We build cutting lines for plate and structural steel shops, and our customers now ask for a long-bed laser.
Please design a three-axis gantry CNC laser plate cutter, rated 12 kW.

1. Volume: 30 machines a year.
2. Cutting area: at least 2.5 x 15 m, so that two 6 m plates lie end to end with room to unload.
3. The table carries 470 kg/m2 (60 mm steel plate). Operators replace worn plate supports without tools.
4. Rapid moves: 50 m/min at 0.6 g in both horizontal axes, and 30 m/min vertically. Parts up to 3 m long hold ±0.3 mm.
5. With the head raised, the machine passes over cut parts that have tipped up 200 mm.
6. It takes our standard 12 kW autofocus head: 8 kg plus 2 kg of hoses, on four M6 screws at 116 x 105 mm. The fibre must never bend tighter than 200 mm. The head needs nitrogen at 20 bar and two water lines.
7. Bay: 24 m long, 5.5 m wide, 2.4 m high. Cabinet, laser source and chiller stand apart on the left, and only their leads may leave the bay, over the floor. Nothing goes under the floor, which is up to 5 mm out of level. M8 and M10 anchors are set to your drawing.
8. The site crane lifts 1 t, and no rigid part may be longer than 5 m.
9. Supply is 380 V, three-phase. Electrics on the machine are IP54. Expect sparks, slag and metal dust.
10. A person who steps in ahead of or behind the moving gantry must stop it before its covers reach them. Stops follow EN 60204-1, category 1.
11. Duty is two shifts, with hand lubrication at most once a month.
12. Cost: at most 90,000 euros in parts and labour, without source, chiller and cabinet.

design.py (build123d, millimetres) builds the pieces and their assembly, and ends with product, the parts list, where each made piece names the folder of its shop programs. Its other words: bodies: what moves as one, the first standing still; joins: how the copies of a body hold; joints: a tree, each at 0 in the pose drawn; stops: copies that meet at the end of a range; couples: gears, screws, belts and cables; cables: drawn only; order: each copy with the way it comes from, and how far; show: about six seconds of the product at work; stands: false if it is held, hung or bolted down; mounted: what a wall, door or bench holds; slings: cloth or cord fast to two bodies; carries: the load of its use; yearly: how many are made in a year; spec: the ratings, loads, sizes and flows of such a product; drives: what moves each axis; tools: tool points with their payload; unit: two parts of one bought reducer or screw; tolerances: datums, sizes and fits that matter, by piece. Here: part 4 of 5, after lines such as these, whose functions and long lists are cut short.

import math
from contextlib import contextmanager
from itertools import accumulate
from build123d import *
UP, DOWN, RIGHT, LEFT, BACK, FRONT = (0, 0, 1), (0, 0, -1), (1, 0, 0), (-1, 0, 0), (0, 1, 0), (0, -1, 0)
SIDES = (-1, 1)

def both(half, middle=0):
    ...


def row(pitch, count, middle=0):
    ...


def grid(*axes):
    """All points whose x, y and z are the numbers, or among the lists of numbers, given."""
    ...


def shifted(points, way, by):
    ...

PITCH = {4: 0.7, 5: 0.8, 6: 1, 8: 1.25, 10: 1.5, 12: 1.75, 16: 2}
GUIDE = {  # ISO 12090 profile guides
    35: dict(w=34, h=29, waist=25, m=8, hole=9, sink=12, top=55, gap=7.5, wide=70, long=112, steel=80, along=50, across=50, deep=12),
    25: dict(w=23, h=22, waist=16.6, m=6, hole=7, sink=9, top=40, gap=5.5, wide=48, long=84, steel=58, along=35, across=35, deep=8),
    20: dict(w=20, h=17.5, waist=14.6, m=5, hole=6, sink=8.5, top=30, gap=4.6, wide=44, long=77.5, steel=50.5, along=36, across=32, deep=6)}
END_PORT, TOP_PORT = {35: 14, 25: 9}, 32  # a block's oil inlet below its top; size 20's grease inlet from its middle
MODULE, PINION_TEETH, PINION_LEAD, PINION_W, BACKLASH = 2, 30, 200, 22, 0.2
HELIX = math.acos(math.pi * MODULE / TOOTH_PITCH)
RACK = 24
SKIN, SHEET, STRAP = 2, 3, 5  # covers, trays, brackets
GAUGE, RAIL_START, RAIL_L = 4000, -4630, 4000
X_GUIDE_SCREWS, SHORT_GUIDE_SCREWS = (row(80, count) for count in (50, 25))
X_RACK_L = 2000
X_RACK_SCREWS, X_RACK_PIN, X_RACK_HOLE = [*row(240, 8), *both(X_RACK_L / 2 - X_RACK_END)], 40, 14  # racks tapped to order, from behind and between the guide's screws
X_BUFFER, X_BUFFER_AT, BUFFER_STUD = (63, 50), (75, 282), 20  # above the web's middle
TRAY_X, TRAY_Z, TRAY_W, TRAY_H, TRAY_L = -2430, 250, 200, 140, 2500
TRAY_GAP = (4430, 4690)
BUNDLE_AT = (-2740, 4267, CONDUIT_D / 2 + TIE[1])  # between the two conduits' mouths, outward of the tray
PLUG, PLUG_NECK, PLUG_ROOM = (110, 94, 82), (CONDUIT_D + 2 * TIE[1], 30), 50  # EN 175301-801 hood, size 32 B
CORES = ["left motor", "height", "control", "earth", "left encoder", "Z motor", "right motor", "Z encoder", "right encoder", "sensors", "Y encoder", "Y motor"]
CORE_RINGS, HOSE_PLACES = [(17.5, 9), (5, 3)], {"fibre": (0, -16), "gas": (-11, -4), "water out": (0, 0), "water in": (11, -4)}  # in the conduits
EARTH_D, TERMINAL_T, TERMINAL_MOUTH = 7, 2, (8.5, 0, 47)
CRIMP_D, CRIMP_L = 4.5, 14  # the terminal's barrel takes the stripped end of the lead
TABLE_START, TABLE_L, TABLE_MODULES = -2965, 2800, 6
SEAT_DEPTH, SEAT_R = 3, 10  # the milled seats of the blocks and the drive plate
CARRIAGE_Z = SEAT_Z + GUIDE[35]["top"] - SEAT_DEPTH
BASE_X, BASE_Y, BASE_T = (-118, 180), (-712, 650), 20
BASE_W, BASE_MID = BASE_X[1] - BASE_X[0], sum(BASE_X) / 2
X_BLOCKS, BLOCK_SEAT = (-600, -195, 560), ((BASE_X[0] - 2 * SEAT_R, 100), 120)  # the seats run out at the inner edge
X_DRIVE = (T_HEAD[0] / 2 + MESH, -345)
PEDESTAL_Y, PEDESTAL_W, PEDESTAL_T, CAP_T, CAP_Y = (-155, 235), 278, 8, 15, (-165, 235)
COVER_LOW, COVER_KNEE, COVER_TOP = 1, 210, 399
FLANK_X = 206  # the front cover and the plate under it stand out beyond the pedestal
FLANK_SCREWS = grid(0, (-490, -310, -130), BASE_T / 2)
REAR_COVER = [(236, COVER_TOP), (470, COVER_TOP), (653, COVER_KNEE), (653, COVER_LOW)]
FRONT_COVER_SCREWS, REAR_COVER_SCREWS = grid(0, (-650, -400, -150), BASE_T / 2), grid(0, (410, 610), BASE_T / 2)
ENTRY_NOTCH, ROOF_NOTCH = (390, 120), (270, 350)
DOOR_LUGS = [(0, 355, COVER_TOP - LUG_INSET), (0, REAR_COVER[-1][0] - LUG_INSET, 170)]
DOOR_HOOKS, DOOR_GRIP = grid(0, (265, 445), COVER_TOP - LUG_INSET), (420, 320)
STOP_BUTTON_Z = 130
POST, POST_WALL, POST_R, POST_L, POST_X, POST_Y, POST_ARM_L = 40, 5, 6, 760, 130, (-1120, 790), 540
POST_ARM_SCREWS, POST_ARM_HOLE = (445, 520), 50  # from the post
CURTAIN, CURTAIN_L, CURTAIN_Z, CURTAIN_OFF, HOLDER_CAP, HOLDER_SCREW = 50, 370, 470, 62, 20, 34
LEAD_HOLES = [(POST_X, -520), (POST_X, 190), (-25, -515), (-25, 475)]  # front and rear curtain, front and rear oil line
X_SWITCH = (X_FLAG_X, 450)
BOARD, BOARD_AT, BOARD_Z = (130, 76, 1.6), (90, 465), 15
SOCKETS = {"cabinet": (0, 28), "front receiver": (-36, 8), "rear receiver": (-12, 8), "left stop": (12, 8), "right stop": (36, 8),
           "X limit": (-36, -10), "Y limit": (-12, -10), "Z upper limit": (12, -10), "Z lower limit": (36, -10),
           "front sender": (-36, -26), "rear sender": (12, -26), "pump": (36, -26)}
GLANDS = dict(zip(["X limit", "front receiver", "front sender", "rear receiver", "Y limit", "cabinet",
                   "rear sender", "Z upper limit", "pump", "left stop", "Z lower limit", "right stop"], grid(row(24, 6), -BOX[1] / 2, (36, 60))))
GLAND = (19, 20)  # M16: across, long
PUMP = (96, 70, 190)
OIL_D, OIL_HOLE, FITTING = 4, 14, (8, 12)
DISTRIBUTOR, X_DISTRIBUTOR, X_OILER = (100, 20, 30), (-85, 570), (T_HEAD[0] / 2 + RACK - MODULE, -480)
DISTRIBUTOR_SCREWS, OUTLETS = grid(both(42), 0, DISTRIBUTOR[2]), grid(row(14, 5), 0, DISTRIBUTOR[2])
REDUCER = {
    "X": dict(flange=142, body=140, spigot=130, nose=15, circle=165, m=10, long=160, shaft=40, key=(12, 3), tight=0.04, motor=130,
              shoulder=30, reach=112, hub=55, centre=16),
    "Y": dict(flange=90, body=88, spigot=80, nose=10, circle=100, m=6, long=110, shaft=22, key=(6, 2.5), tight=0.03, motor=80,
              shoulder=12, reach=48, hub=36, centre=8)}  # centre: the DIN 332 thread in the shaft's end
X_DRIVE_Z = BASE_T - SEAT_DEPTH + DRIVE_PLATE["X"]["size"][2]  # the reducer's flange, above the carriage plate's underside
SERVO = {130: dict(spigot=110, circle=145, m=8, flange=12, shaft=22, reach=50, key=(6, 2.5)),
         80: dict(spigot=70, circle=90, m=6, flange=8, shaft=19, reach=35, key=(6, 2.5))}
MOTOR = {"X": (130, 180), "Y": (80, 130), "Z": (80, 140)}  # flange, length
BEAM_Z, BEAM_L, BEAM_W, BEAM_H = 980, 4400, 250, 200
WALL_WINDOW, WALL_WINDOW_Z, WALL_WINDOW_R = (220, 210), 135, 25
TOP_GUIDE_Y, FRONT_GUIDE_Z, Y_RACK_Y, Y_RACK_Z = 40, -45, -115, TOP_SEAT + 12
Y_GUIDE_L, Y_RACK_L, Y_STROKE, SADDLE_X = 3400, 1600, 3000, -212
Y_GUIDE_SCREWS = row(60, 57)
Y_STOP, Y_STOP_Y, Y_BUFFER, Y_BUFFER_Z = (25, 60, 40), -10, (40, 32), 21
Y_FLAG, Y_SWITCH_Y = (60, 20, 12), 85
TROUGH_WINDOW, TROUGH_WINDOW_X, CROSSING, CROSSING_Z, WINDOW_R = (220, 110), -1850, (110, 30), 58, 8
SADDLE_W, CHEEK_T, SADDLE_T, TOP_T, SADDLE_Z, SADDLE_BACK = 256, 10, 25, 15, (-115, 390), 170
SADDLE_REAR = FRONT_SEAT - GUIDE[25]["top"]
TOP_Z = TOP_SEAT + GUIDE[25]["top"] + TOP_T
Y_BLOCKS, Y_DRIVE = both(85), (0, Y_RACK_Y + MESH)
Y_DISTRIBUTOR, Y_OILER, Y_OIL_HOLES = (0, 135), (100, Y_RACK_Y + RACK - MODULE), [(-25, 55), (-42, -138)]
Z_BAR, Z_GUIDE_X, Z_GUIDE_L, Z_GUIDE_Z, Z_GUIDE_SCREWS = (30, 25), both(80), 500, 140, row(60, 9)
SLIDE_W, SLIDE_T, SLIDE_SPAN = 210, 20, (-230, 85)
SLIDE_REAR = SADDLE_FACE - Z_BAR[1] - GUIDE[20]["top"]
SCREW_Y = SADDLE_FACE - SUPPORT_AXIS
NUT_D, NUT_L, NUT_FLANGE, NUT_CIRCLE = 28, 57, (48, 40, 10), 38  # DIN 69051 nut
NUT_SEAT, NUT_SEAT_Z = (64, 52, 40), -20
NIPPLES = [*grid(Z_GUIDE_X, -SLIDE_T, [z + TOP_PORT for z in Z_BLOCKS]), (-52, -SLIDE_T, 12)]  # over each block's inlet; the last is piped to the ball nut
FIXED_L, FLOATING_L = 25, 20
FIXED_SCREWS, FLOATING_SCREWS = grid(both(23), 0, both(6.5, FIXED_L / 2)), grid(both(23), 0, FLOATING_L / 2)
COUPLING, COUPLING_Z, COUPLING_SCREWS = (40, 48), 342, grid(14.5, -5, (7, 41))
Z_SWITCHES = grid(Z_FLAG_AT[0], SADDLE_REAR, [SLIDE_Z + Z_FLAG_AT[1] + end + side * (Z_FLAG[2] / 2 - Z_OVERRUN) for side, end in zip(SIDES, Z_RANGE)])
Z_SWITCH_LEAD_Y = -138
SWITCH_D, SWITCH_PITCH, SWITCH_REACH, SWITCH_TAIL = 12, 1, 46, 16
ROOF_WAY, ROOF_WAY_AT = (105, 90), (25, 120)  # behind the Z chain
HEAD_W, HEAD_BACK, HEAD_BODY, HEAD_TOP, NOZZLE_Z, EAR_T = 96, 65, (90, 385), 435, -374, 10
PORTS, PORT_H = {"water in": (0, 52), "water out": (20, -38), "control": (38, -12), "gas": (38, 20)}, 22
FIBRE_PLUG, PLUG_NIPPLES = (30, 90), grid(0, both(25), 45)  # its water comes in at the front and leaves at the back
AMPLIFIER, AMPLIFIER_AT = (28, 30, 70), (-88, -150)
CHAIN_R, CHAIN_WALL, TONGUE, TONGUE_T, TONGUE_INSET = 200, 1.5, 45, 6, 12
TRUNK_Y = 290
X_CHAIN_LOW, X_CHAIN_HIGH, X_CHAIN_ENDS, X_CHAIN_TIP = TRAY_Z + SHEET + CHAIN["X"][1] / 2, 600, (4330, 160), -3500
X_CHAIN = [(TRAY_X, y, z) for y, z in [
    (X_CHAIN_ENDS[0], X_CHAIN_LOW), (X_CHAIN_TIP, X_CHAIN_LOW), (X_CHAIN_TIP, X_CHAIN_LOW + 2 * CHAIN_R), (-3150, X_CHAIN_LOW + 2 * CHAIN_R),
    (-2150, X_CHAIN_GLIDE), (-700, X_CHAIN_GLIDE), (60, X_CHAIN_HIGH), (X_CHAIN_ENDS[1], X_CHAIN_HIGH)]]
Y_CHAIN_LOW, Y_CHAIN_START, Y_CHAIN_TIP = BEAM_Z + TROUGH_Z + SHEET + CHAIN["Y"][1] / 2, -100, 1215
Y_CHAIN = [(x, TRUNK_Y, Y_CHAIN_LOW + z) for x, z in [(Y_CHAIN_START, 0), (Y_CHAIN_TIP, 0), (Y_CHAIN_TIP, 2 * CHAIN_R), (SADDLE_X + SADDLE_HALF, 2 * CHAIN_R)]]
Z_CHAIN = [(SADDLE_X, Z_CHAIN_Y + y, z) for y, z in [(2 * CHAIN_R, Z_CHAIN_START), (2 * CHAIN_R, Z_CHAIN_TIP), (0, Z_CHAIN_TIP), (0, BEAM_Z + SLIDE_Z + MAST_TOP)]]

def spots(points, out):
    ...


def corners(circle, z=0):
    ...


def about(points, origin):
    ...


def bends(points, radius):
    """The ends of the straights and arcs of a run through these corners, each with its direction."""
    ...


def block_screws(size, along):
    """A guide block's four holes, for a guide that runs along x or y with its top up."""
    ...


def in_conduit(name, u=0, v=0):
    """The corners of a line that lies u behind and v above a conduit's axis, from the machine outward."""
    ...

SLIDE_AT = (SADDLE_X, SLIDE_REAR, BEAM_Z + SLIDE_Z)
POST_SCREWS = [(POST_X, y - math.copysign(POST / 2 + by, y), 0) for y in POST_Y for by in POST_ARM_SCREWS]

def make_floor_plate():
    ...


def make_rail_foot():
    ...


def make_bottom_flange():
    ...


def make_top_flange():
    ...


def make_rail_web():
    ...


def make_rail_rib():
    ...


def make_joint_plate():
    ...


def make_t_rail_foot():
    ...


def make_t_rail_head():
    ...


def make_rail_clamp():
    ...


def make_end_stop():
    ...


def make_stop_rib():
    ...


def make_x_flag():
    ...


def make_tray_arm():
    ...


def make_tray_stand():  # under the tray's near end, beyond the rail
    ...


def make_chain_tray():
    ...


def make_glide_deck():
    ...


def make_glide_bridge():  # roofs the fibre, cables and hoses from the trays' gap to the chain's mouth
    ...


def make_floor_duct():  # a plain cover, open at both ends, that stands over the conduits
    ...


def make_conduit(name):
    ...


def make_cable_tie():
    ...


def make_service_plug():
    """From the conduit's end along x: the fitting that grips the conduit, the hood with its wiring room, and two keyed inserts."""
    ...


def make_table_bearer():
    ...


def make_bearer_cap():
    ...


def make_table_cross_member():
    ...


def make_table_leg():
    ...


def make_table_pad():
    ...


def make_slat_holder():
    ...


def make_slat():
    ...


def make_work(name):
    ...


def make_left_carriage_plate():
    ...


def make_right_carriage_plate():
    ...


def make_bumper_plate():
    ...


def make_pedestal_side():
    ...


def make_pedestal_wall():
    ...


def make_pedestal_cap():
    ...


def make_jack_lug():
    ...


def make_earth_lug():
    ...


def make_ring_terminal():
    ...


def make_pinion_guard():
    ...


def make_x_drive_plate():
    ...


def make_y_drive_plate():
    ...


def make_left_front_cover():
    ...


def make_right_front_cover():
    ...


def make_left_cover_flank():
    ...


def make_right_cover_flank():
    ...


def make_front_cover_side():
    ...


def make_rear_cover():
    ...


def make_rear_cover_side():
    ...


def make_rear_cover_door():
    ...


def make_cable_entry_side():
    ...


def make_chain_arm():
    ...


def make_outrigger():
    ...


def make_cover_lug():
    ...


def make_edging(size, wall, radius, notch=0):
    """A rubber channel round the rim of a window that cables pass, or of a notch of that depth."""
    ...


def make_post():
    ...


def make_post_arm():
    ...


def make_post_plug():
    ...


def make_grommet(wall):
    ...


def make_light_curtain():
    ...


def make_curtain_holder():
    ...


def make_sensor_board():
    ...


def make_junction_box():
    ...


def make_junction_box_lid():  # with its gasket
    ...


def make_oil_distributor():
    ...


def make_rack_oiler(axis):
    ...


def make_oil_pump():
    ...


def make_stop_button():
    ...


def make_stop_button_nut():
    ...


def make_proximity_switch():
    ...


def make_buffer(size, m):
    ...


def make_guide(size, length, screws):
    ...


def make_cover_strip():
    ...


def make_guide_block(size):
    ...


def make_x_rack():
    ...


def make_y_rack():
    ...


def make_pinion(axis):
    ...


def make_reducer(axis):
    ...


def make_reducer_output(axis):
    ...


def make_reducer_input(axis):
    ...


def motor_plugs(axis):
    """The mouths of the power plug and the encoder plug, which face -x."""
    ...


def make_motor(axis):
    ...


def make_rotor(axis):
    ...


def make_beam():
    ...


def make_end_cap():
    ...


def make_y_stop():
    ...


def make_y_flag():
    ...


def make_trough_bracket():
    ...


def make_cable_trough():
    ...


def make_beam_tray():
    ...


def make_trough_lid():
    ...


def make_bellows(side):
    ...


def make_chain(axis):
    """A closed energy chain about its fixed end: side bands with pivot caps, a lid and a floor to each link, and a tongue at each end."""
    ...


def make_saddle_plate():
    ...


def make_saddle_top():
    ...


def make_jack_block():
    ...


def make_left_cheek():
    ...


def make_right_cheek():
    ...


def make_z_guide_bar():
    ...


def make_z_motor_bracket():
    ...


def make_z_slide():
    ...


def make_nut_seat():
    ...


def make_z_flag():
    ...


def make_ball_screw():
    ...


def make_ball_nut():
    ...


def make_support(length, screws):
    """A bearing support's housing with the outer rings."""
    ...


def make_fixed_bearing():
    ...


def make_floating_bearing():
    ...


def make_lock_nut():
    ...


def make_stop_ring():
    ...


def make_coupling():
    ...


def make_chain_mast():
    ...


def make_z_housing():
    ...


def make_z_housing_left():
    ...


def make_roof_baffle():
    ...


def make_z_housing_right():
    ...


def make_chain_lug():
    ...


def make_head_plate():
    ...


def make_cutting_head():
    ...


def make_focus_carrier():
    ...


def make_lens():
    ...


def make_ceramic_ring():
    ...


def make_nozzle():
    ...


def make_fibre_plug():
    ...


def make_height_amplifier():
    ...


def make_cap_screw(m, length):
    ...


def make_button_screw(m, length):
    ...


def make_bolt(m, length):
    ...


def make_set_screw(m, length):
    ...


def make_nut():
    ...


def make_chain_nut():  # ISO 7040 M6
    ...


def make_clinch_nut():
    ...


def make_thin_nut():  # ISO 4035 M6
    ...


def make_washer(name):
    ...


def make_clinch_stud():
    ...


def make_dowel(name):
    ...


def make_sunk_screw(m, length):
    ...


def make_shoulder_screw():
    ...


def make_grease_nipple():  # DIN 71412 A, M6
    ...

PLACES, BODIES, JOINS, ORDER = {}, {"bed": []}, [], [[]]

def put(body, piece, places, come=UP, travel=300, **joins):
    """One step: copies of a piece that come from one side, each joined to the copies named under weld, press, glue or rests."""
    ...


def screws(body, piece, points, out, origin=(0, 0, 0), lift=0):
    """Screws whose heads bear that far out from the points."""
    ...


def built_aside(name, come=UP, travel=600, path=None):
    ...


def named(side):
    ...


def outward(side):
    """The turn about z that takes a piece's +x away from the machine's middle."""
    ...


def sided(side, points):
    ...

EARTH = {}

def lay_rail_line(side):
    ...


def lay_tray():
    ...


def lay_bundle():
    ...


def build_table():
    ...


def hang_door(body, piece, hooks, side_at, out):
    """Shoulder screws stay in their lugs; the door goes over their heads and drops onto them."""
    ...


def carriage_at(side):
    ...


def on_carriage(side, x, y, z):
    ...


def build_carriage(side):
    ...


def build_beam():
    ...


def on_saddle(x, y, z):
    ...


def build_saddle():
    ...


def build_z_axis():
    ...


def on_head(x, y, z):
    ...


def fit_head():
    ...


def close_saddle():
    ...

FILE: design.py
def close_carriage(side):
    middle, inner, outer = on_carriage(side, BASE_MID, 0, 0), (-side, 0, 0), (side, 0, 0)
    with built_aside(f"{named(side)} front cover", FRONT, 800):  # TIG corner seams, ground flush
        wrap = put("gantry", f"{named(side).title()} front cover", [carriage_at(side)])
        put("gantry", "Front cover side", [on_carriage(side, BASE_X[0] - SKIN / 2, 0, 0)], inner, weld=wrap)
        put("gantry", f"{named(side).title()} cover flank", [on_carriage(side, FLANK_X, 0, 0)], outer, weld=wrap)
    with built_aside(f"{named(side)} rear cover", BACK):
        wrap = put("gantry", "Rear cover", [middle])
        put("gantry", "Cover lug", shifted(about(DOOR_LUGS + DOOR_HOOKS, middle), inner, (BASE_W - STRAP) / 2), inner, weld=wrap)
        put("gantry", "Cable entry side" if side < 0 else "Rear cover side", shifted([middle], outer, (BASE_W + SKIN) / 2), outer, weld=wrap)
        put("gantry", "Notch edging", [on_carriage(side, BASE_MID, ROOF_NOTCH[1] / 2, COVER_TOP - SKIN)], FRONT, 150, glue=wrap)
        button = spots([on_carriage(side, BASE_MID, REAR_COVER[-1][0], STOP_BUTTON_Z)], BACK)
        put("gantry", "Stop button", button, BACK, 80)
        put("gantry", "Stop button nut", button, FRONT, 80)
    hang_door("gantry", "Rear cover door", DOOR_HOOKS, on_carriage(side, BASE_X[0], 0, 0), inner)  # to the junction box, the pump and the stop button
    screws("gantry", "Button screw M5x8", DOOR_LUGS, inner, middle, BASE_W / 2 + SKIN)
    screws("gantry", "Button screw M5x10", FRONT_COVER_SCREWS + REAR_COVER_SCREWS, inner, middle, BASE_W / 2 + SKIN)
    screws("gantry", "Button screw M5x10", shifted(FLANK_SCREWS, outer, FLANK_X - BASE_X[1]) + REAR_COVER_SCREWS, outer, middle, BASE_W / 2 + SKIN)
    for end, y in zip(SIDES, POST_Y):
        with built_aside(f"{named(side)} post {end}", (0, end, 0)):
            post = put("gantry", "Post", [Location(on_carriage(side, POST_X, y, 0), outward(side))])
            put("gantry", "Post arm", [Location(on_carriage(side, POST_X, y - end * POST / 2, -POST / 2), outward(-end))], (0, -end, 0), weld=post)
            for z, out in ((-POST, DOWN), (POST_L - POST, UP)):
                put("gantry", "Post plug", spots([on_carriage(side, POST_X, y, z)], out), out, press=post)
            put("gantry", "Grommet", [on_carriage(side, POST_X, y - end * (POST / 2 + POST_ARM_HOLE), 0)], travel=POST_L)
            curtain = Location(on_carriage(side, POST_X - CURTAIN_OFF, y, CURTAIN_Z), outward(side))
            put("gantry", "Curtain holder", [curtain * Rot(180, 0, 0) * Pos(0, 0, CURTAIN_L / 2)], (-side, 0, 0))
            put("gantry", "Light curtain", [curtain])
            put("gantry", "Curtain holder", [curtain * Pos(0, 0, CURTAIN_L / 2)])
            screws("gantry", "Cap screw M5x10", [on_carriage(side, POST_X - POST / 2, y, z) for z in both(CURTAIN_L / 2 + HOLDER_SCREW, CURTAIN_Z)], (-side, 0, 0), lift=4)
    screws("gantry", "Cap screw M10x20", shifted(sided(side, POST_SCREWS), DOWN, POST), DOWN, carriage_at(side), POST_WALL - POST)


for hand in SIDES:
    lay_rail_line(hand)
lay_tray()
lay_bundle()
build_table()
for hand in SIDES:
    build_carriage(hand)
build_beam()
build_saddle()
build_z_axis()
fit_head()
close_saddle()
for hand in SIDES:
    close_carriage(hand)


# ======== Cables and hoses. A lane is (a, b): across the chain, and up in the beam's trough
LANES, TIER, TRUNK_Z = row(14, 6), 14, 34
FIBRE_D = 12
CORE_PLACES = dict(zip(CORES, sorted((r * math.cos(k * math.tau / count), r * math.sin(k * math.tau / count)) for r, count in CORE_RINGS for k in range(count))))
DRIFT, SWERVE = 20, 64  # the head's lines keep to the back of the Y chain, and leave it at this angle
RISE_X = (-2110, -1875)  # where the trunk leaves the chain arm's level and reaches the trough's
RISER_X, RISER_Y = -1915, 360  # the sensor leads come up behind the trunk, and pass under it
RISE_MITRE = math.tan(math.atan2(Y_CHAIN_LOW - X_CHAIN_HIGH, RISE_X[1] - RISE_X[0]) / 2)


def on(body, *points):
    return [(body, point) for point in points]


def cable(d, finish, way, radius=CHAIN_R):
    """A lead through these corners; each point of it rides on the body of the nearest corner."""
    body_at = lambda point: min(way, key=lambda corner: (Vector(corner[1]) - point).length)[0]
    return {"d": d, "finish": finish, "through": [[body_at(p), [round(v, 1) for v in p], [round(v, 3) for v in w]] for p, w in bends([p for _, p in way], radius)]}


def through_duct(name):
    """A hose or the fibre along its conduit, or a cable from its insert in the plug along the other."""
    if name in HOSE_PLACES:
        return on("bed", *in_conduit("Hose", *HOSE_PLACES[name])[::-1])
    *way, end = in_conduit("Cable", *CORE_PLACES[name])
    return on("bed", *shifted([end], tuple(PLACES["Service plug"][0].x_axis.direction), PLUG_ROOM), *way[::-1])


def from_duct(name, way):
    """On from the conduit's mouth to its lane and tier under the tray, and up through the trays' gap to this way."""
    start, (x, turn, high) = through_duct(name), way[0][1]
    (mouth, y, z), level = start[-1][1], TRUNK_Z + X_CHAIN_LOW - high
    return start + on("bed", (mouth + 60, y, z), (x, y, level), (x, turn, level)) + way


def through_x_chain(a, b):
    """From the gap in the tray, under the bridge and through the chain into the chain arm."""
    x = TRAY_X - a
    chain = [(x, y - b * (k in (1, 2)), z + (b if k > 1 else -b)) for k, (_, y, z) in enumerate(X_CHAIN)]
    return on("bed", (x, sum(TRAY_GAP) / 2 + 30 - b, X_CHAIN_LOW - b)) + on("gantry", *chain[1:-1], (x, TRUNK_Y + a, X_CHAIN_HIGH + b))


def on_rise(a, b, z):
    """The point at that height on the slope from the chain arm to the trough."""
    share = (z - X_CHAIN_HIGH - b) / (Y_CHAIN_LOW - X_CHAIN_HIGH)
    return RISE_X[0] - b * RISE_MITRE + share * (RISE_X[1] - RISE_X[0]), TRUNK_Y + a, z


def through_y_chain(a, b):
    y = TRUNK_Y + a
    return on("gantry", on_rise(a, b, Y_CHAIN_LOW + b)) + on("saddle", (Y_CHAIN_TIP - b, y, Y_CHAIN_LOW + b), (Y_CHAIN_TIP - b, y, Y_CHAIN[-1][2] - b))


def to_saddle(a, b):
    return through_x_chain(a, b) + on("gantry", on_rise(a, b, X_CHAIN_HIGH + b)) + through_y_chain(a, b)


def to_head(a, *ends):
    x, y, level = SADDLE_X - a, TRUNK_Y + a + DRIFT, Y_CHAIN[-1][2]
    swerve = (x + (y - Z_CHAIN[0][1]) / math.tan(math.radians(SWERVE)), y, level)
    return to_saddle(a, 0) + on("saddle", swerve, (x, Z_CHAIN[0][1], level)) + on("slide", *((x, y, z) for _, y, z in Z_CHAIN[1:]), *ends)


def fibre_way(a):
    """It passes under the tray, and rises through the trays' gap in a leaning half turn that stays below the bridge."""
    x, floor, top = TRAY_X - a, BUNDLE_AT[2] + HOSE_PLACES["fibre"][1], HEAD_TOP + FIBRE_PLUG[1]
    start, aside = through_duct("fibre"), x + math.sqrt((2 * CHAIN_R) ** 2 - (X_CHAIN_LOW - floor) ** 2)
    y = start[-1][1][1]
    rise = on("bed", (aside, y, floor), (aside, y + 2 * CHAIN_R, floor), (x, y + 2 * CHAIN_R, X_CHAIN_LOW))
    return start + rise + to_head(a)[1:-1] + on("slide", on_head(-a, 0, top + 125), on_head(0, 0, top + 43), on_head(0, 0, top))


def to_port(a, port):
    mouth = on_head(*PORTS[port], HEAD_BODY[1] + PORT_H)
    return to_head(a, *shifted([mouth], UP, 170), mouth)


def at_plug(nipple, y, z):
    """From the fibre plug's inlet (0) or outlet (1) out to y, and up or down to z."""
    _, mouth, high = PLUG_NIPPLES[nipple]
    return on("slide", on_head(0, mouth, HEAD_TOP + high), on_head(0, y, HEAD_TOP + high), on_head(0, y, z))


def to_x_motor(side, plug):
    """From behind the pedestal, through its windows, to the power (0) or encoder (1) plug."""
    x, _, z = about(motor_plugs("X"), (*X_DRIVE, X_DRIVE_Z + REDUCER["X"]["long"]))[plug]
    return on("gantry", *(on_carriage(side, *p) for p in [(-55 + 20 * plug, 150, 130), (-55 + 20 * plug, -200, 130), (-75 - 15 * plug, X_DRIVE[1], z), (x, X_DRIVE[1], z)]))


def to_left_motor(a, plug):
    x = -2040 + 30 * plug
    return through_x_chain(a, -TIER) + on("gantry", (x - 90, TRUNK_Y + a, X_CHAIN_HIGH - TIER), (x, TRUNK_Y + a, CARRIAGE_Z + 110)) + to_x_motor(-1, plug)


def across_beam(y, x):
    """Under the trays, through their brackets, and down into the right rear cover."""
    return on("gantry", (x, y, BEAM_Z + CROSSING_Z), (x, y, CARRIAGE_Z + 130))


def to_right_motor(a, plug):
    return (through_x_chain(a, -TIER) + on("gantry", on_rise(a, -TIER, X_CHAIN_HIGH - TIER), on_rise(a, -TIER, BEAM_Z + CROSSING_Z))
            + across_beam(TRUNK_Y + a, GAUGE / 2 - 55 + 20 * plug) + to_x_motor(1, plug))


def to_saddle_motor(a, axis, plug):
    mouth, ahead = (tuple((PLACES[f"{axis} motor"][0] * Pos(motor_plugs(axis)[plug]) * Pos(-out, 0, 0)).position) for out in (0, 60 - 25 * plug))
    return to_saddle(a, TIER) + on("saddle", (ahead[0], TRUNK_Y + a, Y_CHAIN[-1][2] - TIER), ahead, mouth)


def from_board(socket, high=130):
    """From its header, out through its gland, and up to that height above the carriage plate's underside."""
    (x, y), (gland_x, wall, z) = SOCKETS[socket], GLANDS[socket]
    ahead = RISER_Y - BOARD_AT[1]
    way = [(x, y, BOARD_Z + BOARD[2]), (x, y, z), *grid(gland_x, (wall + 9, wall - GLAND[1], ahead), z), (gland_x, ahead, high - BASE_T)]
    return on("gantry", *about(way, on_carriage(-1, *BOARD_AT, BASE_T)))


def to_right_side(socket, a, x):
    y = TRUNK_Y + a
    riser = [(RISER_X, RISER_Y, CARRIAGE_Z + 180), *grid(RISER_X, y, (CARRIAGE_Z + 230, CARRIAGE_Z + COVER_TOP + 5)), (RISER_X + 50, y, BEAM_Z + CROSSING_Z)]
    return from_board(socket, 180) + on("gantry", *riser) + across_beam(y, x)


def to_curtain(side, end):
    """Through the pedestal, down through the carriage plate, inside the post's arm and up to the curtain's lower cap."""
    post, hole, low = POST_Y[end], LEAD_HOLES[end][1], -POST / 2 - 6
    mouth = post - math.copysign(POST / 2 + POST_ARM_HOLE, post)
    cap = CURTAIN_Z - CURTAIN_L / 2 - HOLDER_CAP
    past_drive = [] if end else [(POST_X - 10, -180, 130), (165, -240, 130), (165, -450, 130)]
    return on("gantry", *(on_carriage(side, *p) for p in [
        (POST_X - 10, 240, 130 + 20 * end), *past_drive, (POST_X, hole, 130 + 20 * end), (POST_X, hole, low), (POST_X, mouth, low), (POST_X, mouth, 80),
        (POST_X - CURTAIN_OFF, post, cap - 90), (POST_X - CURTAIN_OFF, post, cap)]))


def to_stop_button(side):
    y = REAR_COVER[-1][0] - 47
    return on("gantry", on_carriage(side, BASE_MID - 30, y - 80, STOP_BUTTON_Z), on_carriage(side, BASE_MID, y - 40, STOP_BUTTON_Z), on_carriage(side, BASE_MID, y, STOP_BUTTON_Z))


def carriage_to_saddle(a, *ends):
    return (on("gantry", (-1950, TRUNK_Y + a, CARRIAGE_Z + 200), on_rise(a, -TIER, CARRIAGE_Z + 350)) + through_y_chain(a, -TIER)
            + on("saddle", (SADDLE_X - 80, TRUNK_Y + a, Y_CHAIN[-1][2] + TIER), on_saddle(-80, TRUNK_Y + a - 100, 330), *(on_saddle(*p) for p in ends)))


def to_saddle_switch(socket, a, *ends):
    return from_board(socket, 150) + on("gantry", (-2000, RISER_Y, CARRIAGE_Z + 150)) + carriage_to_saddle(a, *ends)


def at_pump(x):
    return on("gantry", *(on_carriage(1, BOARD_AT[0] + x, BOARD_AT[1] - 15, BASE_T + PUMP[2] + z) for z in (0, 60)))


def at_distributor(side, end, high):
    """The main line, from the front (-1) or rear (1) port of a carriage's distributor up to that height."""
    (x, y), port, z = X_DISTRIBUTOR, DISTRIBUTOR[0] / 2 + FITTING[1], BASE_T + DISTRIBUTOR[2] / 2
    return on("gantry", *(on_carriage(side, x, y + end * out, v) for out, v in [(port, z), (port + 14, z), (port + 14, high)]))


def metered_lines(outlets, ways):
    """From each outlet of a distributor, on a level of its own over the points of the plan, and down through the points that have a height."""
    return [[(x, y, z + FITTING[1]), *(p if len(p) == 3 else (*p, z + 28 + 6 * k) for p in [(x, y), *way])] for k, ((x, y, z), way) in enumerate(zip(outlets, ways))]


def carriage_oil(side):
    lane, z, half = -65, SEAT_DEPTH - END_PORT[35], GUIDE[35]["long"] / 2
    to_block = lambda hole, y, end: [hole, (*hole, z), (0, y + end * (half + 14), z), (0, y + end * half, z)]
    along = lambda y: [(lane, X_DISTRIBUTOR[1] - 50), (lane, y)]
    ways = [to_block(LEAD_HOLES[3], X_BLOCKS[2], -1), along(0) + to_block((0, -90), X_BLOCKS[1], 1),
            [*along(X_OILER[1]), X_OILER, (*X_OILER, BASE_T + FITTING[1])], along(X_OILER[1]) + to_block(LEAD_HOLES[2], X_BLOCKS[0], 1)]
    outlets = [(X_DISTRIBUTOR[0], X_DISTRIBUTOR[1] + x, BASE_T + z) for x, _, z in OUTLETS]
    return [on("gantry", *(on_carriage(side, *p) for p in line)) for line in metered_lines(outlets, ways)]


def saddle_oil():
    (top_x, top_y), (front_x, front_y), cap = *Y_OIL_HOLES, Y_BLOCKS[1] - GUIDE[25]["long"] / 2
    y, z = SADDLE_REAR + END_PORT[25], TOP_Z - TOP_T - END_PORT[25]
    front = [[(-85, 100), (-85, front_y), (front_x + 3 * s, front_y), (front_x + 3 * s, front_y, 100), (20 * s, y, 40), *grid((20 * s, cap * s), y, FRONT_GUIDE_Z)] for s in SIDES]
    top = [[(top_x + 3 * s, 100), (top_x + 3 * s, top_y), (top_x + 3 * s, top_y, z), (cap * s, TOP_GUIDE_Y, z)] for s in SIDES]
    rack = [(Y_OILER[0], 100), Y_OILER, (*Y_OILER, TOP_Z + FITTING[1])]
    return [on("saddle", *(on_saddle(*p) for p in line)) for line in metered_lines(about(OUTLETS, (*Y_DISTRIBUTOR, TOP_Z)), [*front, *top, rack])]


def from_earth_lug(name, reach=70, to_floor=True):
    lug = EARTH[name]
    mouth = lug.from_local_coords(TERMINAL_MOUTH)
    x, y, z = mouth + lug.z_dir * reach
    return on("bed", tuple(mouth - lug.z_dir * CRIMP_L), (x, y, z), *[(x, y, EARTH_D / 2)] * to_floor)


def earth_lead(a, b, **way):
    return cable(EARTH_D, GREEN, from_earth_lug(a, **way) + from_earth_lug(b, **way)[::-1], 40)


BLACK, GREY, BLUE, CLEAR_TUBE, GREEN = "black rubber", "dark grey plastic", "dark blue plastic", "white plastic", "#5a7a22 plastic"
(Z_LOW_X, _, Z_LOW), (_, _, Z_HIGH) = Z_SWITCHES
AMPLIFIER_PLUGS = about(grid(AMPLIFIER_AT[0], -SLIDE_T - AMPLIFIER[1] / 2, both(AMPLIFIER[2] / 2 + 10, AMPLIFIER_AT[1])), SLIDE_AT)
SMA_AT = on_head(-HEAD_W / 2 - 10, -20, HEAD_BODY[0] + 10)
GREASE_WAY = [(NIPPLES[-1][0], y, NIPPLES[-1][2]) for y in (0, SCREW_Y - SLIDE_REAR)] + grid((NIPPLES[-1][0], -NUT_FLANGE[0] / 2), SCREW_Y - SLIDE_REAR, NUT_SEAT_Z + NUT_FLANGE[2] / 2)
CABLES = [
    cable(11, BLACK, from_duct("left motor", to_left_motor(LANES[0], 0))),  # 1 left X motor
    cable(7, GREY, from_duct("left encoder", to_left_motor(LANES[1], 1))),  # 2 left X encoder
    cable(11, BLACK, from_duct("right motor", to_right_motor(LANES[2], 0))),  # 3 right X motor
    cable(7, GREY, from_duct("right encoder", to_right_motor(LANES[3], 1))),  # 4 right X encoder
    cable(9, BLACK, from_duct("Y motor", to_saddle_motor(LANES[4], "Y", 0))),  # 5 Y motor
    cable(7, GREY, from_duct("Y encoder", to_saddle_motor(LANES[3], "Y", 1))),  # 6 Y encoder
    cable(10, BLACK, from_duct("Z motor", to_saddle_motor(LANES[1], "Z", 0))),  # 7 Z motor and brake
    cable(7, GREY, from_duct("Z encoder", to_saddle_motor(LANES[2], "Z", 1))),  # 8 Z encoder
    cable(FIBRE_D, "yellow plastic", fibre_way(LANES[5])),  # 9 fibre
    cable(8, BLUE, from_duct("water in", to_head(LANES[4], on_head(-LANES[4], -65, 590))) + at_plug(0, -65, 530)[::-1]),  # 10 cooling water in
    cable(8, BLUE, from_duct("water out", to_port(LANES[2], "water out"))),  # 11 cooling water out
    cable(10, BLACK, from_duct("gas", to_port(LANES[0], "gas"))),  # 12 cutting gas
    cable(8, GREY, from_duct("control", to_port(LANES[1], "control"))),  # 13 head control and focus motor
    cable(6, BLACK, from_duct("height", to_head(LANES[3], on_head(-LANES[3], -20, 630), on_head(-60, -20, 570), *shifted(AMPLIFIER_PLUGS[1:], UP, 60), AMPLIFIER_PLUGS[1]))),  # 14 height signal
    cable(3, "brass", on("slide", AMPLIFIER_PLUGS[0], *shifted(AMPLIFIER_PLUGS[:1], DOWN, 50), *shifted([SMA_AT], LEFT, 30), SMA_AT), 20),  # 15 nozzle sensor
    cable(10, GREY, from_duct("sensors", through_x_chain(LANES[5], -TIER)) + on("gantry", on_rise(LANES[5], -TIER, X_CHAIN_HIGH - TIER), on_rise(LANES[5], -TIER, CARRIAGE_Z + 120))
          + on("gantry", on_rise(RISER_Y - TRUNK_Y, -TIER, CARRIAGE_Z + 260)) + from_board("cabinet", 260)[::-1]),  # 16 sensor multicore
    cable(5, BLACK, from_board("front receiver", 140) + to_curtain(-1, 0), 18),  # 17
    cable(5, BLACK, from_board("rear receiver", 160) + to_curtain(-1, 1), 18),  # 18
    cable(5, BLACK, to_right_side("front sender", -35, 2100) + to_curtain(1, 0)[1:], 18),  # 19
    cable(5, BLACK, to_right_side("rear sender", 21, 2120) + to_curtain(1, 1), 18),  # 20
    cable(5, BLACK, from_board("left stop") + to_stop_button(-1), 20),  # 21
    cable(5, BLACK, to_right_side("right stop", 30, 1985) + to_stop_button(1), 20),  # 22
    cable(5, BLACK, to_right_side("pump", 39, 2060)[:-1] + on("gantry", (2060, TRUNK_Y + 39, CARRIAGE_Z + 270)) + at_pump(0)[::-1], 20),  # 23
    cable(4, BLACK, from_board("X limit", 115) + on("gantry", *(on_carriage(-1, *X_SWITCH, z) for z in (115, BASE_T + SWITCH_TAIL))), 20),  # 24
    cable(4, BLACK, to_saddle_switch("Y limit", LANES[0], (0, Y_SWITCH_Y, TOP_Z + 90), (0, Y_SWITCH_Y, TOP_Z + SWITCH_TAIL))),  # 25
    cable(4, BLACK, to_saddle_switch("Z upper limit", LANES[1], (80, 20, Z_HIGH), (80, -105, Z_HIGH), (Z_LOW_X, -130, Z_HIGH), (Z_LOW_X, SADDLE_REAR + SWITCH_TAIL, Z_HIGH))),  # 26
    cable(4, BLACK, to_saddle_switch("Z lower limit", LANES[4], (95, 20, 280), (95, -110, 280), (Z_LOW_X, Z_SWITCH_LEAD_Y, 240), (Z_LOW_X, Z_SWITCH_LEAD_Y, Z_LOW),
                                     (Z_LOW_X, SADDLE_REAR + SWITCH_TAIL, Z_LOW))),  # 27
    cable(OIL_D, CLEAR_TUBE, at_pump(-30) + at_distributor(1, -1, 270)[::-1], 15),  # 28 oil main, right
    cable(OIL_D, CLEAR_TUBE, at_pump(-15) + on("gantry", (2030, TRUNK_Y - 22, CARRIAGE_Z + 270), *grid((2030, RISER_X + 50), TRUNK_Y - 22, BEAM_Z + CROSSING_Z),
                                               *grid(RISER_X, TRUNK_Y - 22, (CARRIAGE_Z + COVER_TOP + 5, CARRIAGE_Z + 270)))
          + at_distributor(-1, -1, 270)[::-1], 15),  # 29 oil main, left
    cable(OIL_D, CLEAR_TUBE, at_distributor(-1, 1, 170) + carriage_to_saddle(LANES[5], *grid((-100, -DISTRIBUTOR[0] / 2 - FITTING[1]), Y_DISTRIBUTOR[1],
                                                                                            TOP_Z + DISTRIBUTOR[2] / 2))),  # 30 oil main, on to the saddle
    *(cable(OIL_D, CLEAR_TUBE, way, 12) for way in carriage_oil(-1) + carriage_oil(1) + saddle_oil()),  # 31 to 43 each X and Y block and rack
    cable(OIL_D, CLEAR_TUBE, on("slide", *about(GREASE_WAY, SLIDE_AT)), 12),  # 44 grease to the ball nut
    cable(8, BLUE, at_plug(1, PORTS["water in"][1], HEAD_BODY[1] + PORT_H)),  # 45 water from the fibre plug to the head
    cable(EARTH_D, GREEN, through_duct("earth") + on("bed", (TRAY_X + 60, *through_duct("earth")[-1][1][1:]))
          + from_earth_lug("left rail", reach=200)[::-1]),  # 46 earth from the cabinet
    earth_lead("left end", "right end", reach=200),  # 47
    *(earth_lead(f"table {k + 1}", f"rail by table {k + 1}", to_floor=False) for k in range(TABLE_MODULES)),  # 48 to 53
]


def placed(piece, shape):
    return [place * shape for place in PLACES[piece]]


if __name__ == "__main__":
    assembly = Compound(children=[
        *placed("Floor plate", make_floor_plate()),  # Floor plate
        *placed("Bottom flange", make_bottom_flange()),  # Bottom flange
        *placed("Rail web", make_rail_web()),  # Rail web
        *placed("Top flange", make_top_flange()),  # Top flange
        *placed("Joint plate", make_joint_plate()),  # Joint plate
        *placed("Rail rib", make_rail_rib()),  # Rail rib
        *placed("Rail foot", make_rail_foot()),  # Rail foot
        *placed("Tray arm", make_tray_arm()),  # Tray arm
        *placed("X flag", make_x_flag()),  # X flag
        *placed("Set screw M16x30", make_set_screw(16, 30)),  # Set screw M16x30
        *placed("Washer M16", make_washer("Washer M16")),  # Washer M16
        *placed("Bolt M16x50", make_bolt(16, 50)),  # Bolt M16x50
        *placed("Nut", make_nut()),  # Nut
        *placed("Earth lug", make_earth_lug()),  # Earth lug
        *placed("T rail foot", make_t_rail_foot()),  # T rail foot
        *placed("Sunk screw M10x25", make_sunk_screw(10, 25)),  # Sunk screw M10x25
        *placed("T rail head", make_t_rail_head()),  # T rail head

        *placed("Datum pin", make_dowel("Datum pin")),  # Datum pin
        *placed("Rail clamp", make_rail_clamp()),  # Rail clamp
        *placed("Bolt M12x35", make_bolt(12, 35)),  # Bolt M12x35
        *placed("X guide", make_guide(35, RAIL_L, X_GUIDE_SCREWS)),  # X guide
        *placed("Short X guide", make_guide(35, RAIL_L / 2, SHORT_GUIDE_SCREWS)),  # Short X guide
        *placed("X rack", make_x_rack()),  # X rack
        *placed("Cap screw M8x30", make_cap_screw(8, 30)),  # Cap screw M8x30
        *placed("Cap screw M6x60", make_cap_screw(6, 60)),  # Cap screw M6x60
        *placed("Rack dowel", make_dowel("Rack dowel")),  # Rack dowel
        *placed("Guide cover strip", make_cover_strip()),  # Guide cover strip
        *placed("X block", make_guide_block(35)),  # X block
        *placed("End stop", make_end_stop()),  # End stop
        *placed("Stop rib", make_stop_rib()),  # Stop rib
        *placed("X buffer", make_buffer(X_BUFFER, 10)),  # X buffer
        *placed("Bolt M16x55", make_bolt(16, 55)),  # Bolt M16x55
        *placed("Tray stand", make_tray_stand()),  # Tray stand
        *placed("Chain tray", make_chain_tray()),  # Chain tray
        *placed("Clinch stud", make_clinch_stud()),  # Clinch stud
        *placed("Glide bridge", make_glide_bridge()),  # Glide bridge
        *placed("Glide deck", make_glide_deck()),  # Glide deck
        *placed("Button screw M6x10", make_button_screw(6, 10)),  # Button screw M6x10
        *placed("Floor duct", make_floor_duct()),  # Floor duct
        *placed("Hose conduit", make_conduit("Hose")),  # Hose conduit
        *placed("Cable conduit", make_conduit("Cable")),  # Cable conduit
        *placed("Cable tie", make_cable_tie()),  # Cable tie
        *placed("Service plug", make_service_plug()),  # Service plug
        *placed("Cap screw M4x25", make_cap_screw(4, 25)),  # Cap screw M4x25
        *placed("Cap screw M5x10", make_cap_screw(5, 10)),  # Cap screw M5x10
        *placed("Table bearer", make_table_bearer()),  # Table bearer
        *placed("Bearer cap", make_bearer_cap()),  # Bearer cap
        *placed("Slat holder", make_slat_holder()),  # Slat holder
        *placed("Table leg", make_table_leg()),  # Table leg
        *placed("Table pad", make_table_pad()),  # Table pad
        *placed("Table cross member", make_table_cross_member()),  # Table cross member
        *placed("Ring terminal", make_ring_terminal()),  # Ring terminal
        *placed("Lock washer", make_washer("Lock washer")),  # Lock washer
        *placed("Slat", make_slat()),  # Slat
        *placed("Wide plate", make_work("Wide plate")),  # Wide plate
        *placed("Narrow plate", make_work("Narrow plate")),  # Narrow plate
        *placed("Left offcut", make_work("Left offcut")),  # Left offcut
        *placed("Right offcut", make_work("Right offcut")),  # Right offcut
        *placed("Small offcut", make_work("Small offcut")),  # Small offcut
        *placed("Pointed offcut", make_work("Pointed offcut")),  # Pointed offcut
        *placed("Strip offcut", make_work("Strip offcut")),  # Strip offcut
        *placed("Long offcut", make_work("Long offcut")),  # Long offcut
        *placed("Forked offcut", make_work("Forked offcut")),  # Forked offcut
        *placed("Left carriage plate", make_left_carriage_plate()),  # Left carriage plate
        *placed("Pedestal wall", make_pedestal_wall()),  # Pedestal wall
        *placed("Pedestal side", make_pedestal_side()),  # Pedestal side
        *placed("Pedestal cap", make_pedestal_cap()),  # Pedestal cap
        *placed("Bumper plate", make_bumper_plate()),  # Bumper plate
        *placed("Pinion guard", make_pinion_guard()),  # Pinion guard
        *placed("Jack lug", make_jack_lug()),  # Jack lug
        *placed("Long grommet", make_grommet(BASE_T)),  # Long grommet
        *placed("Wall edging", make_edging(WALL_WINDOW, PEDESTAL_T, WALL_WINDOW_R)),  # Wall edging
        *placed("Dowel", make_dowel("Dowel")),  # Dowel
        *placed("X drive plate", make_x_drive_plate()),  # X drive plate
        *placed("X reducer", make_reducer("X")),  # X reducer
        *placed("X reducer output", make_reducer_output("X")),  # X reducer output
        *placed("X reducer input", make_reducer_input("X")),  # X reducer input
        *placed("X pinion", make_pinion("X")),  # X pinion
        *placed("Large washer M16", make_washer("Large washer M16")),  # Large washer M16
        *placed("Bolt M16x30", make_bolt(16, 30)),  # Bolt M16x30
        *placed("X motor", make_motor("X")),  # X motor
        *placed("X rotor", make_rotor("X")),  # X rotor
        *placed("Cap screw M8x25", make_cap_screw(8, 25)),  # Cap screw M8x25
        *placed("Washer M10", make_washer("Washer M10")),  # Washer M10
        *placed("Cap screw M10x40", make_cap_screw(10, 40)),  # Cap screw M10x40
        *placed("Set screw M8x20", make_set_screw(8, 20)),  # Set screw M8x20
        *placed("X rack oiler", make_rack_oiler("X")),  # X rack oiler
        *placed("Oil distributor", make_oil_distributor()),  # Oil distributor
        *placed("Junction box", make_junction_box()),  # Junction box
        *placed("Junction box lid", make_junction_box_lid()),  # Junction box lid
        *placed("Sensor board", make_sensor_board()),  # Sensor board
        *placed("Proximity switch", make_proximity_switch()),  # Proximity switch
        *placed("X chain", make_chain("X")),  # X chain
        *placed("Button screw M6x16", make_button_screw(6, 16)),  # Button screw M6x16
        *placed("Chain nut", make_chain_nut()),  # Chain nut
        *placed("Outrigger", make_outrigger()),  # Outrigger
        *placed("Chain arm", make_chain_arm()),  # Chain arm
        *placed("Right carriage plate", make_right_carriage_plate()),  # Right carriage plate
        *placed("Oil pump", make_oil_pump()),  # Oil pump
        *placed("Beam", make_beam()),  # Beam
        *placed("Cap screw M10x30", make_cap_screw(10, 30)),  # Cap screw M10x30
        *placed("Y guide", make_guide(25, Y_GUIDE_L, Y_GUIDE_SCREWS)),  # Y guide
        *placed("Cap screw M6x25", make_cap_screw(6, 25)),  # Cap screw M6x25
        *placed("Y block", make_guide_block(25)),  # Y block
        *placed("Y rack", make_y_rack()),  # Y rack
        *placed("Cap screw M6x30", make_cap_screw(6, 30)),  # Cap screw M6x30
        *placed("Y stop", make_y_stop()),  # Y stop
        *placed("Y buffer", make_buffer(Y_BUFFER, 8)),  # Y buffer
        *placed("Y flag", make_y_flag()),  # Y flag
        *placed("Cap screw M5x16", make_cap_screw(5, 16)),  # Cap screw M5x16
        *placed("End cap", make_end_cap()),  # End cap
        *placed("Cap screw M8x20", make_cap_screw(8, 20)),  # Cap screw M8x20
        *placed("Trough bracket", make_trough_bracket()),  # Trough bracket
        *placed("Cap screw M6x16", make_cap_screw(6, 16)),  # Cap screw M6x16
        *placed("Bracket edging", make_edging(CROSSING, STRAP, WINDOW_R)),  # Bracket edging
        *placed("Cable trough", make_cable_trough()),  # Cable trough
        *placed("Clinch nut", make_clinch_nut()),  # Clinch nut
        *placed("Trough edging", make_edging(TROUGH_WINDOW, SHEET, WINDOW_R)),  # Trough edging
        *placed("Beam tray", make_beam_tray()),  # Beam tray
        *placed("Button screw M5x8", make_button_screw(5, 8)),  # Button screw M5x8
        *placed("Trough lid", make_trough_lid()),  # Trough lid
        *placed("Saddle top", make_saddle_top()),  # Saddle top
        *placed("Saddle dowel", make_dowel("Saddle dowel")),  # Saddle dowel
        *placed("Y drive plate", make_y_drive_plate()),  # Y drive plate
        *placed("Y reducer", make_reducer("Y")),  # Y reducer
        *placed("Y reducer output", make_reducer_output("Y")),  # Y reducer output
        *placed("Y reducer input", make_reducer_input("Y")),  # Y reducer input
        *placed("Y pinion", make_pinion("Y")),  # Y pinion
        *placed("Large washer M8", make_washer("Large washer M8")),  # Large washer M8
        *placed("Cap screw M8x16", make_cap_screw(8, 16)),  # Cap screw M8x16
        *placed("Y motor", make_motor("Y")),  # Y motor
        *placed("Y rotor", make_rotor("Y")),  # Y rotor
        *placed("Cap screw M6x20", make_cap_screw(6, 20)),  # Cap screw M6x20
        *placed("Large washer M6", make_washer("Large washer M6")),  # Large washer M6
        *placed("Jack block", make_jack_block()),  # Jack block
        *placed("Set screw M6x30", make_set_screw(6, 30)),  # Set screw M6x30
        *placed("Jack nut", make_thin_nut()),  # Jack nut
        *placed("Y rack oiler", make_rack_oiler("Y")),  # Y rack oiler
        *placed("Saddle plate", make_saddle_plate()),  # Saddle plate
        *placed("Left cheek", make_left_cheek()),  # Left cheek
        *placed("Right cheek", make_right_cheek()),  # Right cheek
        *placed("Z guide bar", make_z_guide_bar()),  # Z guide bar
        *placed("Z guide", make_guide(20, Z_GUIDE_L, Z_GUIDE_SCREWS)),  # Z guide
        *placed("Cap screw M5x45", make_cap_screw(5, 45)),  # Cap screw M5x45
        *placed("Z block", make_guide_block(20)),  # Z block
        *placed("Ball screw", make_ball_screw()),  # Ball screw
        *placed("Ball nut", make_ball_nut()),  # Ball nut
        *placed("Nut seat", make_nut_seat()),  # Nut seat
        *placed("Cap screw M5x20", make_cap_screw(5, 20)),  # Cap screw M5x20
        *placed("Stop ring", make_stop_ring()),  # Stop ring
        *placed("Fixed support", make_support(FIXED_L, FIXED_SCREWS)),  # Fixed support
        *placed("Fixed bearing", make_fixed_bearing()),  # Fixed bearing
        *placed("Floating support", make_support(FLOATING_L, FLOATING_SCREWS)),  # Floating support
        *placed("Floating bearing", make_floating_bearing()),  # Floating bearing
        *placed("Lock nut", make_lock_nut()),  # Lock nut
        *placed("Cap screw M6x45", make_cap_screw(6, 45)),  # Cap screw M6x45
        *placed("Coupling", make_coupling()),  # Coupling
        *placed("Z motor bracket", make_z_motor_bracket()),  # Z motor bracket
        *placed("Z motor", make_motor("Z")),  # Z motor
        *placed("Z rotor", make_rotor("Z")),  # Z rotor
        *placed("Cap screw M4x12", make_cap_screw(4, 12)),  # Cap screw M4x12
        *placed("Z slide", make_z_slide()),  # Z slide
        *placed("Z flag", make_z_flag()),  # Z flag
        *placed("Grease nipple", make_grease_nipple()),  # Grease nipple
        *placed("Chain mast", make_chain_mast()),  # Chain mast
        *placed("Head plate", make_head_plate()),  # Head plate
        *placed("Height amplifier", make_height_amplifier()),  # Height amplifier
        *placed("Cap screw M4x40", make_cap_screw(4, 40)),  # Cap screw M4x40
        *placed("Cutting head", make_cutting_head()),  # Cutting head
        *placed("Ceramic ring", make_ceramic_ring()),  # Ceramic ring
        *placed("Nozzle", make_nozzle()),  # Nozzle
        *placed("Protective window", make_lens()),  # Protective window
        *placed("Collimator lens", make_lens()),  # Collimator lens
        *placed("Fibre plug", make_fibre_plug()),  # Fibre plug
        *placed("Focus carrier", make_focus_carrier()),  # Focus carrier
        *placed("Focus lens", make_lens()),  # Focus lens
        *placed("Left bellows", make_bellows(-1)),  # Left bellows
        *placed("Cap screw M5x8", make_cap_screw(5, 8)),  # Cap screw M5x8
        *placed("Right bellows", make_bellows(1)),  # Right bellows
        *placed("Z housing", make_z_housing()),  # Z housing
        *placed("Cover lug", make_cover_lug()),  # Cover lug
        *placed("Z housing right", make_z_housing_right()),  # Z housing right
        *placed("Chain lug", make_chain_lug()),  # Chain lug
        *placed("Roof baffle", make_roof_baffle()),  # Roof baffle
        *placed("Roof edging", make_edging(ROOF_WAY, SKIN, WINDOW_R)),  # Roof edging
        *placed("Shoulder screw", make_shoulder_screw()),  # Shoulder screw
        *placed("Z housing left", make_z_housing_left()),  # Z housing left
        *placed("Button screw M5x10", make_button_screw(5, 10)),  # Button screw M5x10
        *placed("Y chain", make_chain("Y")),  # Y chain
        *placed("Button screw M6x8", make_button_screw(6, 8)),  # Button screw M6x8
        *placed("Z chain", make_chain("Z")),  # Z chain
        *placed("Button screw M6x20", make_button_screw(6, 20)),  # Button screw M6x20
        *placed("Left front cover", make_left_front_cover()),  # Left front cover
        *placed("Right front cover", make_right_front_cover()),  # Right front cover
        *placed("Left cover flank", make_left_cover_flank()),  # Left cover flank
        *placed("Right cover flank", make_right_cover_flank()),  # Right cover flank
        *placed("Front cover side", make_front_cover_side()),  # Front cover side
        *placed("Rear cover", make_rear_cover()),  # Rear cover
        *placed("Cable entry side", make_cable_entry_side()),  # Cable entry side
        *placed("Notch edging", make_edging(ROOF_NOTCH, SKIN, WINDOW_R, ROOF_NOTCH[1] - REAR_COVER[0][0])),  # Notch edging
        *placed("Stop button", make_stop_button()),  # Stop button
        *placed("Stop button nut", make_stop_button_nut()),  # Stop button nut
        *placed("Rear cover door", make_rear_cover_door()),  # Rear cover door
        *placed("Post", make_post()),  # Post
        *placed("Post arm", make_post_arm()),  # Post arm
        *placed("Post plug", make_post_plug()),  # Post plug
        *placed("Grommet", make_grommet(POST_WALL)),  # Grommet
        *placed("Curtain holder", make_curtain_holder()),  # Curtain holder
        *placed("Light curtain", make_light_curtain()),  # Light curtain
        *placed("Cap screw M10x20", make_cap_screw(10, 20)),  # Cap screw M10x20
        *placed("Rear cover side", make_rear_cover_side()),  # Rear cover side
    ])

STEEL, SHEET_STEEL, ALUMINIUM = "mild steel S235", "steel DC01", "aluminium 6061-T6"
MADE = {
    (STEEL, "#0b2f6e paint"): ["Floor plate", "Rail foot", "Bottom flange", "Top flange", "Rail web", "Rail rib", "Joint plate", "End stop", "Stop rib", "X flag", "Earth lug"],
    (STEEL, "#0f56a0 paint"): ["Tray arm", "Tray stand", "Chain tray", "Glide deck", "Floor duct"],
    (STEEL, "#14508c paint"): ["Left carriage plate", "Right carriage plate", "Bumper plate", "Pedestal side", "Pedestal wall", "Pedestal cap", "Pinion guard", "Jack lug"],
    (STEEL, "#3a3d44 paint"): ["T rail foot", "T rail head"],
    (STEEL, "#1c1b1a paint"): ["Table bearer", "Bearer cap", "Table cross member", "Table leg", "Table pad"],
    (STEEL, "grey steel"): ["Slat holder"],
    (STEEL, "dark grey steel"): ["Slat"],
    (STEEL, "zinc steel"): ["Rail clamp", "Glide bridge", "X drive plate", "Jack block", "Y flag", "Z flag", "Chain mast"],
    (STEEL, "#f7c010 paint"): ["Post", "Post arm"],
    (STEEL, "#ee2a2c paint"): ["Chain arm", "Outrigger", "Cover lug", "End cap", "Trough bracket", "Cable trough", "Beam tray", "Chain lug"],
    (SHEET_STEEL, "#ee2a2c paint"): ["Left front cover", "Right front cover", "Left cover flank", "Right cover flank", "Front cover side", "Rear cover", "Rear cover side",
                                     "Rear cover door", "Cable entry side", "Trough lid", "Z housing", "Z housing left", "Z housing right", "Roof baffle"],
    ("aluminium 6063-T6", "aluminium"): ["Beam"],
    (ALUMINIUM, "aluminium"): ["Y stop", "Y drive plate", "Saddle plate", "Saddle top", "Left cheek", "Right cheek", "Z guide bar", "Z motor bracket",
                               "Z slide", "Nut seat", "Head plate"],
    ("FR4", "green"): ["Sensor board"]}


def threads(m, points, out, depth, male=False, pitch=None):
    return [{"male": male, "d": m, "pitch": pitch or PITCH[m], "from": a, "to": b} for a, b in zip(points, shifted(points, out, -depth))]


def bought(name, material, finish, grams, **more):
    return {"bought": name, "material": material, "finish": finish, "grams": grams, **more}


def guide_set(axis, size, length, per_metre, block_grams):
    g, name = GUIDE[size], f"profile rail and carriage {size}, standard, {length} long"
    return {f"{axis} guide": bought(name, "bearing steel", "ground steel", per_metre * length / 1000),
            f"{axis} block": bought(name, "bearing steel", "ground steel", block_grams, threads=threads(g["m"], shifted(block_screws(size, "x"), UP, g["top"]), UP, g["deep"]))}


def servo_set(axis, rating, grams):
    name = f"AC servo motor {MOTOR[axis][0]} flange, 380 V, {rating}, 3000 rpm, 23-bit absolute encoder"
    return {f"{axis} motor": bought(name, "aluminium", "black paint", 0.75 * grams), f"{axis} rotor": bought(name, "steel", "bright steel", 0.25 * grams)}


def rack_drive_set(axis, length, grams, pinion_grams, **rack):
    unit, servo = REDUCER[axis], SERVO[REDUCER[axis]["motor"]]
    gear = f"planetary reducer {unit['flange']} flange, 10:1, sealed, keyed shaft {unit['shaft']} x {unit['reach'] - unit['shoulder']}"
    teeth = f"module {MODULE}, helix {math.degrees(HELIX):.2f} degrees, hardened and ground"
    holes = threads(unit["m"], corners(unit["circle"]), DOWN, 2 * unit["m"]) + threads(servo["m"], corners(servo["circle"], unit["long"]), UP, 16)
    return {f"{axis} reducer": bought(gear, "steel", "grey steel", 0.7 * grams, threads=holes),
            f"{axis} reducer output": bought(gear, "steel", "bright steel", 0.275 * grams,
                                             threads=threads(unit["centre"], [(0, 0, -unit["reach"])], DOWN, 2.25 * unit["centre"])),
            f"{axis} reducer input": bought(gear, "steel", "bright steel", 0.025 * grams),
            f"{axis} rack": bought(f"helical rack {RACK} x {RACK} x {length}, {teeth}", "steel C45", "grey steel", 4.1 * length, **rack),
            f"{axis} pinion": bought(f"helical pinion, {PINION_TEETH} teeth, {teeth}, keyed bore {unit['shaft']}", "case-hardening steel 16MnCr5", "blackened steel", pinion_grams)}


HEAD = "autofocus fibre laser cutting head 12 kW, 24 V, with its focus motor and capacitive height sensor"
CURTAIN_NAME = "safety light curtain type 4, 24 V, 370 high, with end holders"
BUTTON_NAME = "emergency stop button 22 mm, 40 mm head, twist release, 2 NC"
BOX_NAME = "polycarbonate junction box 160 x 100 x 80, IP65, with clear gasketed lid, brass inserts and 12 cable glands M16"
SCREW_NAME = "ball screw and nut 16 x 10, thread 400 long, 10.8 kN"
BK12, BF12 = "ball screw support BK12, paired angular contact bearings, with lock nut", "ball screw support BF12, deep groove bearing"
BOUGHT = {
    **guide_set("X", 35, RAIL_L, 6300, 1450), **guide_set("Y", 25, Y_GUIDE_L, 3200, 510), **guide_set("Z", 20, Z_GUIDE_L, 2200, 300),
    **servo_set("X", "2.2 kW, 7 N m", 8000), **servo_set("Y", "1 kW, 3.2 N m", 2800), **servo_set("Z", "750 W, 2.4 N m, 24 V spring brake", 3000),
    **rack_drive_set("X", X_RACK_L, 14500, 810, threads=threads(6, grid(X_RACK_SCREWS, 0, RACK / 2), FRONT, X_RACK_HOLE)), **rack_drive_set("Y", Y_RACK_L, 3700, 560),
    "Short X guide": bought(f"profile rail 35, standard, {RAIL_L // 2} long", "bearing steel", "ground steel", 12600),
    "Guide cover strip": bought("self-adhesive stainless cover strip 20 x 0.3 for profile rail 35, from the roll", "stainless steel", "stainless steel", 950),
    "Ball screw": bought(SCREW_NAME, "bearing steel", "bright steel", 650, threads=threads(12, [(0, 0, 36)], UP, 14, True, 1)),
    "Ball nut": bought(SCREW_NAME, "bearing steel", "grey steel", 241),
    "Fixed support": bought(BK12, "steel", "blackened steel", 340),
    "Fixed bearing": bought(BK12, "bearing steel", "bright steel", 45),
    "Lock nut": bought(BK12, "steel", "blackened steel", 20, threads=threads(12, [(0, 0, 10)], UP, 10, pitch=1)),
    "Floating support": bought(BF12, "steel", "blackened steel", 280),
    "Floating bearing": bought(BF12, "bearing steel", "bright steel", 25),
    "Coupling": bought("clamp shaft coupling 40 x 48, bores 10 and 19", "aluminium", "aluminium", 130, threads=threads(4, shifted(COUPLING_SCREWS, BACK, 5.75), FRONT, 10)),
    "Stop ring": bought("rubber buffer ring 28 x 19 x 10", "rubber NBR", BLACK, 4),
    "X buffer": bought("rubber crane buffer 63 x 50, 200 J, one M10 stud", "rubber", BLACK, 250, threads=threads(10, [(0, 0, 0)], UP, BUFFER_STUD, True)),
    "Y buffer": bought("rubber crane buffer 40 x 32, 50 J, one M8 stud", "rubber", BLACK, 75, threads=threads(8, [(0, 0, 0)], UP, BUFFER_STUD, True)),
    "Cutting head": bought(HEAD, "aluminium", "white paint", 6800),
    "Focus carrier": bought(HEAD, "aluminium", "black paint", 300),
    **{name: bought(HEAD, "glass", "clear", 15) for name in ("Protective window", "Collimator lens", "Focus lens")},
    "Ceramic ring": bought(HEAD, "ceramic", "white", 20),
    "Nozzle": bought(HEAD, "copper", "brass", 30),
    "Fibre plug": bought(HEAD, "stainless steel", "stainless steel", 450),
    "Height amplifier": bought("capacitive height sensor amplifier 24 V", "aluminium", "aluminium", 120),
    "Light curtain": bought(CURTAIN_NAME, "aluminium", "#ffe010 paint", 800),
    "Curtain holder": bought(CURTAIN_NAME, "PA6-GF30", "black plastic", 60),
    "Proximity switch": bought("inductive proximity switch M12 x 1, 24 V PNP NC, 4 mm, with lock nut", "brass", "nickel", 45,
                               threads=threads(SWITCH_D, [(0, 0, 0)], UP, SWITCH_REACH, True, SWITCH_PITCH)),
    "Stop button": bought(BUTTON_NAME, "PA6", "red plastic", 56, threads=threads(22, [(0, 0, -0.5)], UP, 12.5, True, 1.5)),
    "Stop button nut": bought(BUTTON_NAME, "PA6", "grey plastic", 4, threads=threads(22, [(0, 0, -SKIN)], UP, 6, pitch=1.5)),
    "Oil pump": bought("electric lubrication pump 24 V 15 W, 0.7 l, two outlets", "PA6", "white plastic", 1600),
    "Oil distributor": bought("metering piston oil distributor, 5 outlets for 4 mm tube, spare ports plugged", "aluminium", "aluminium", 190),
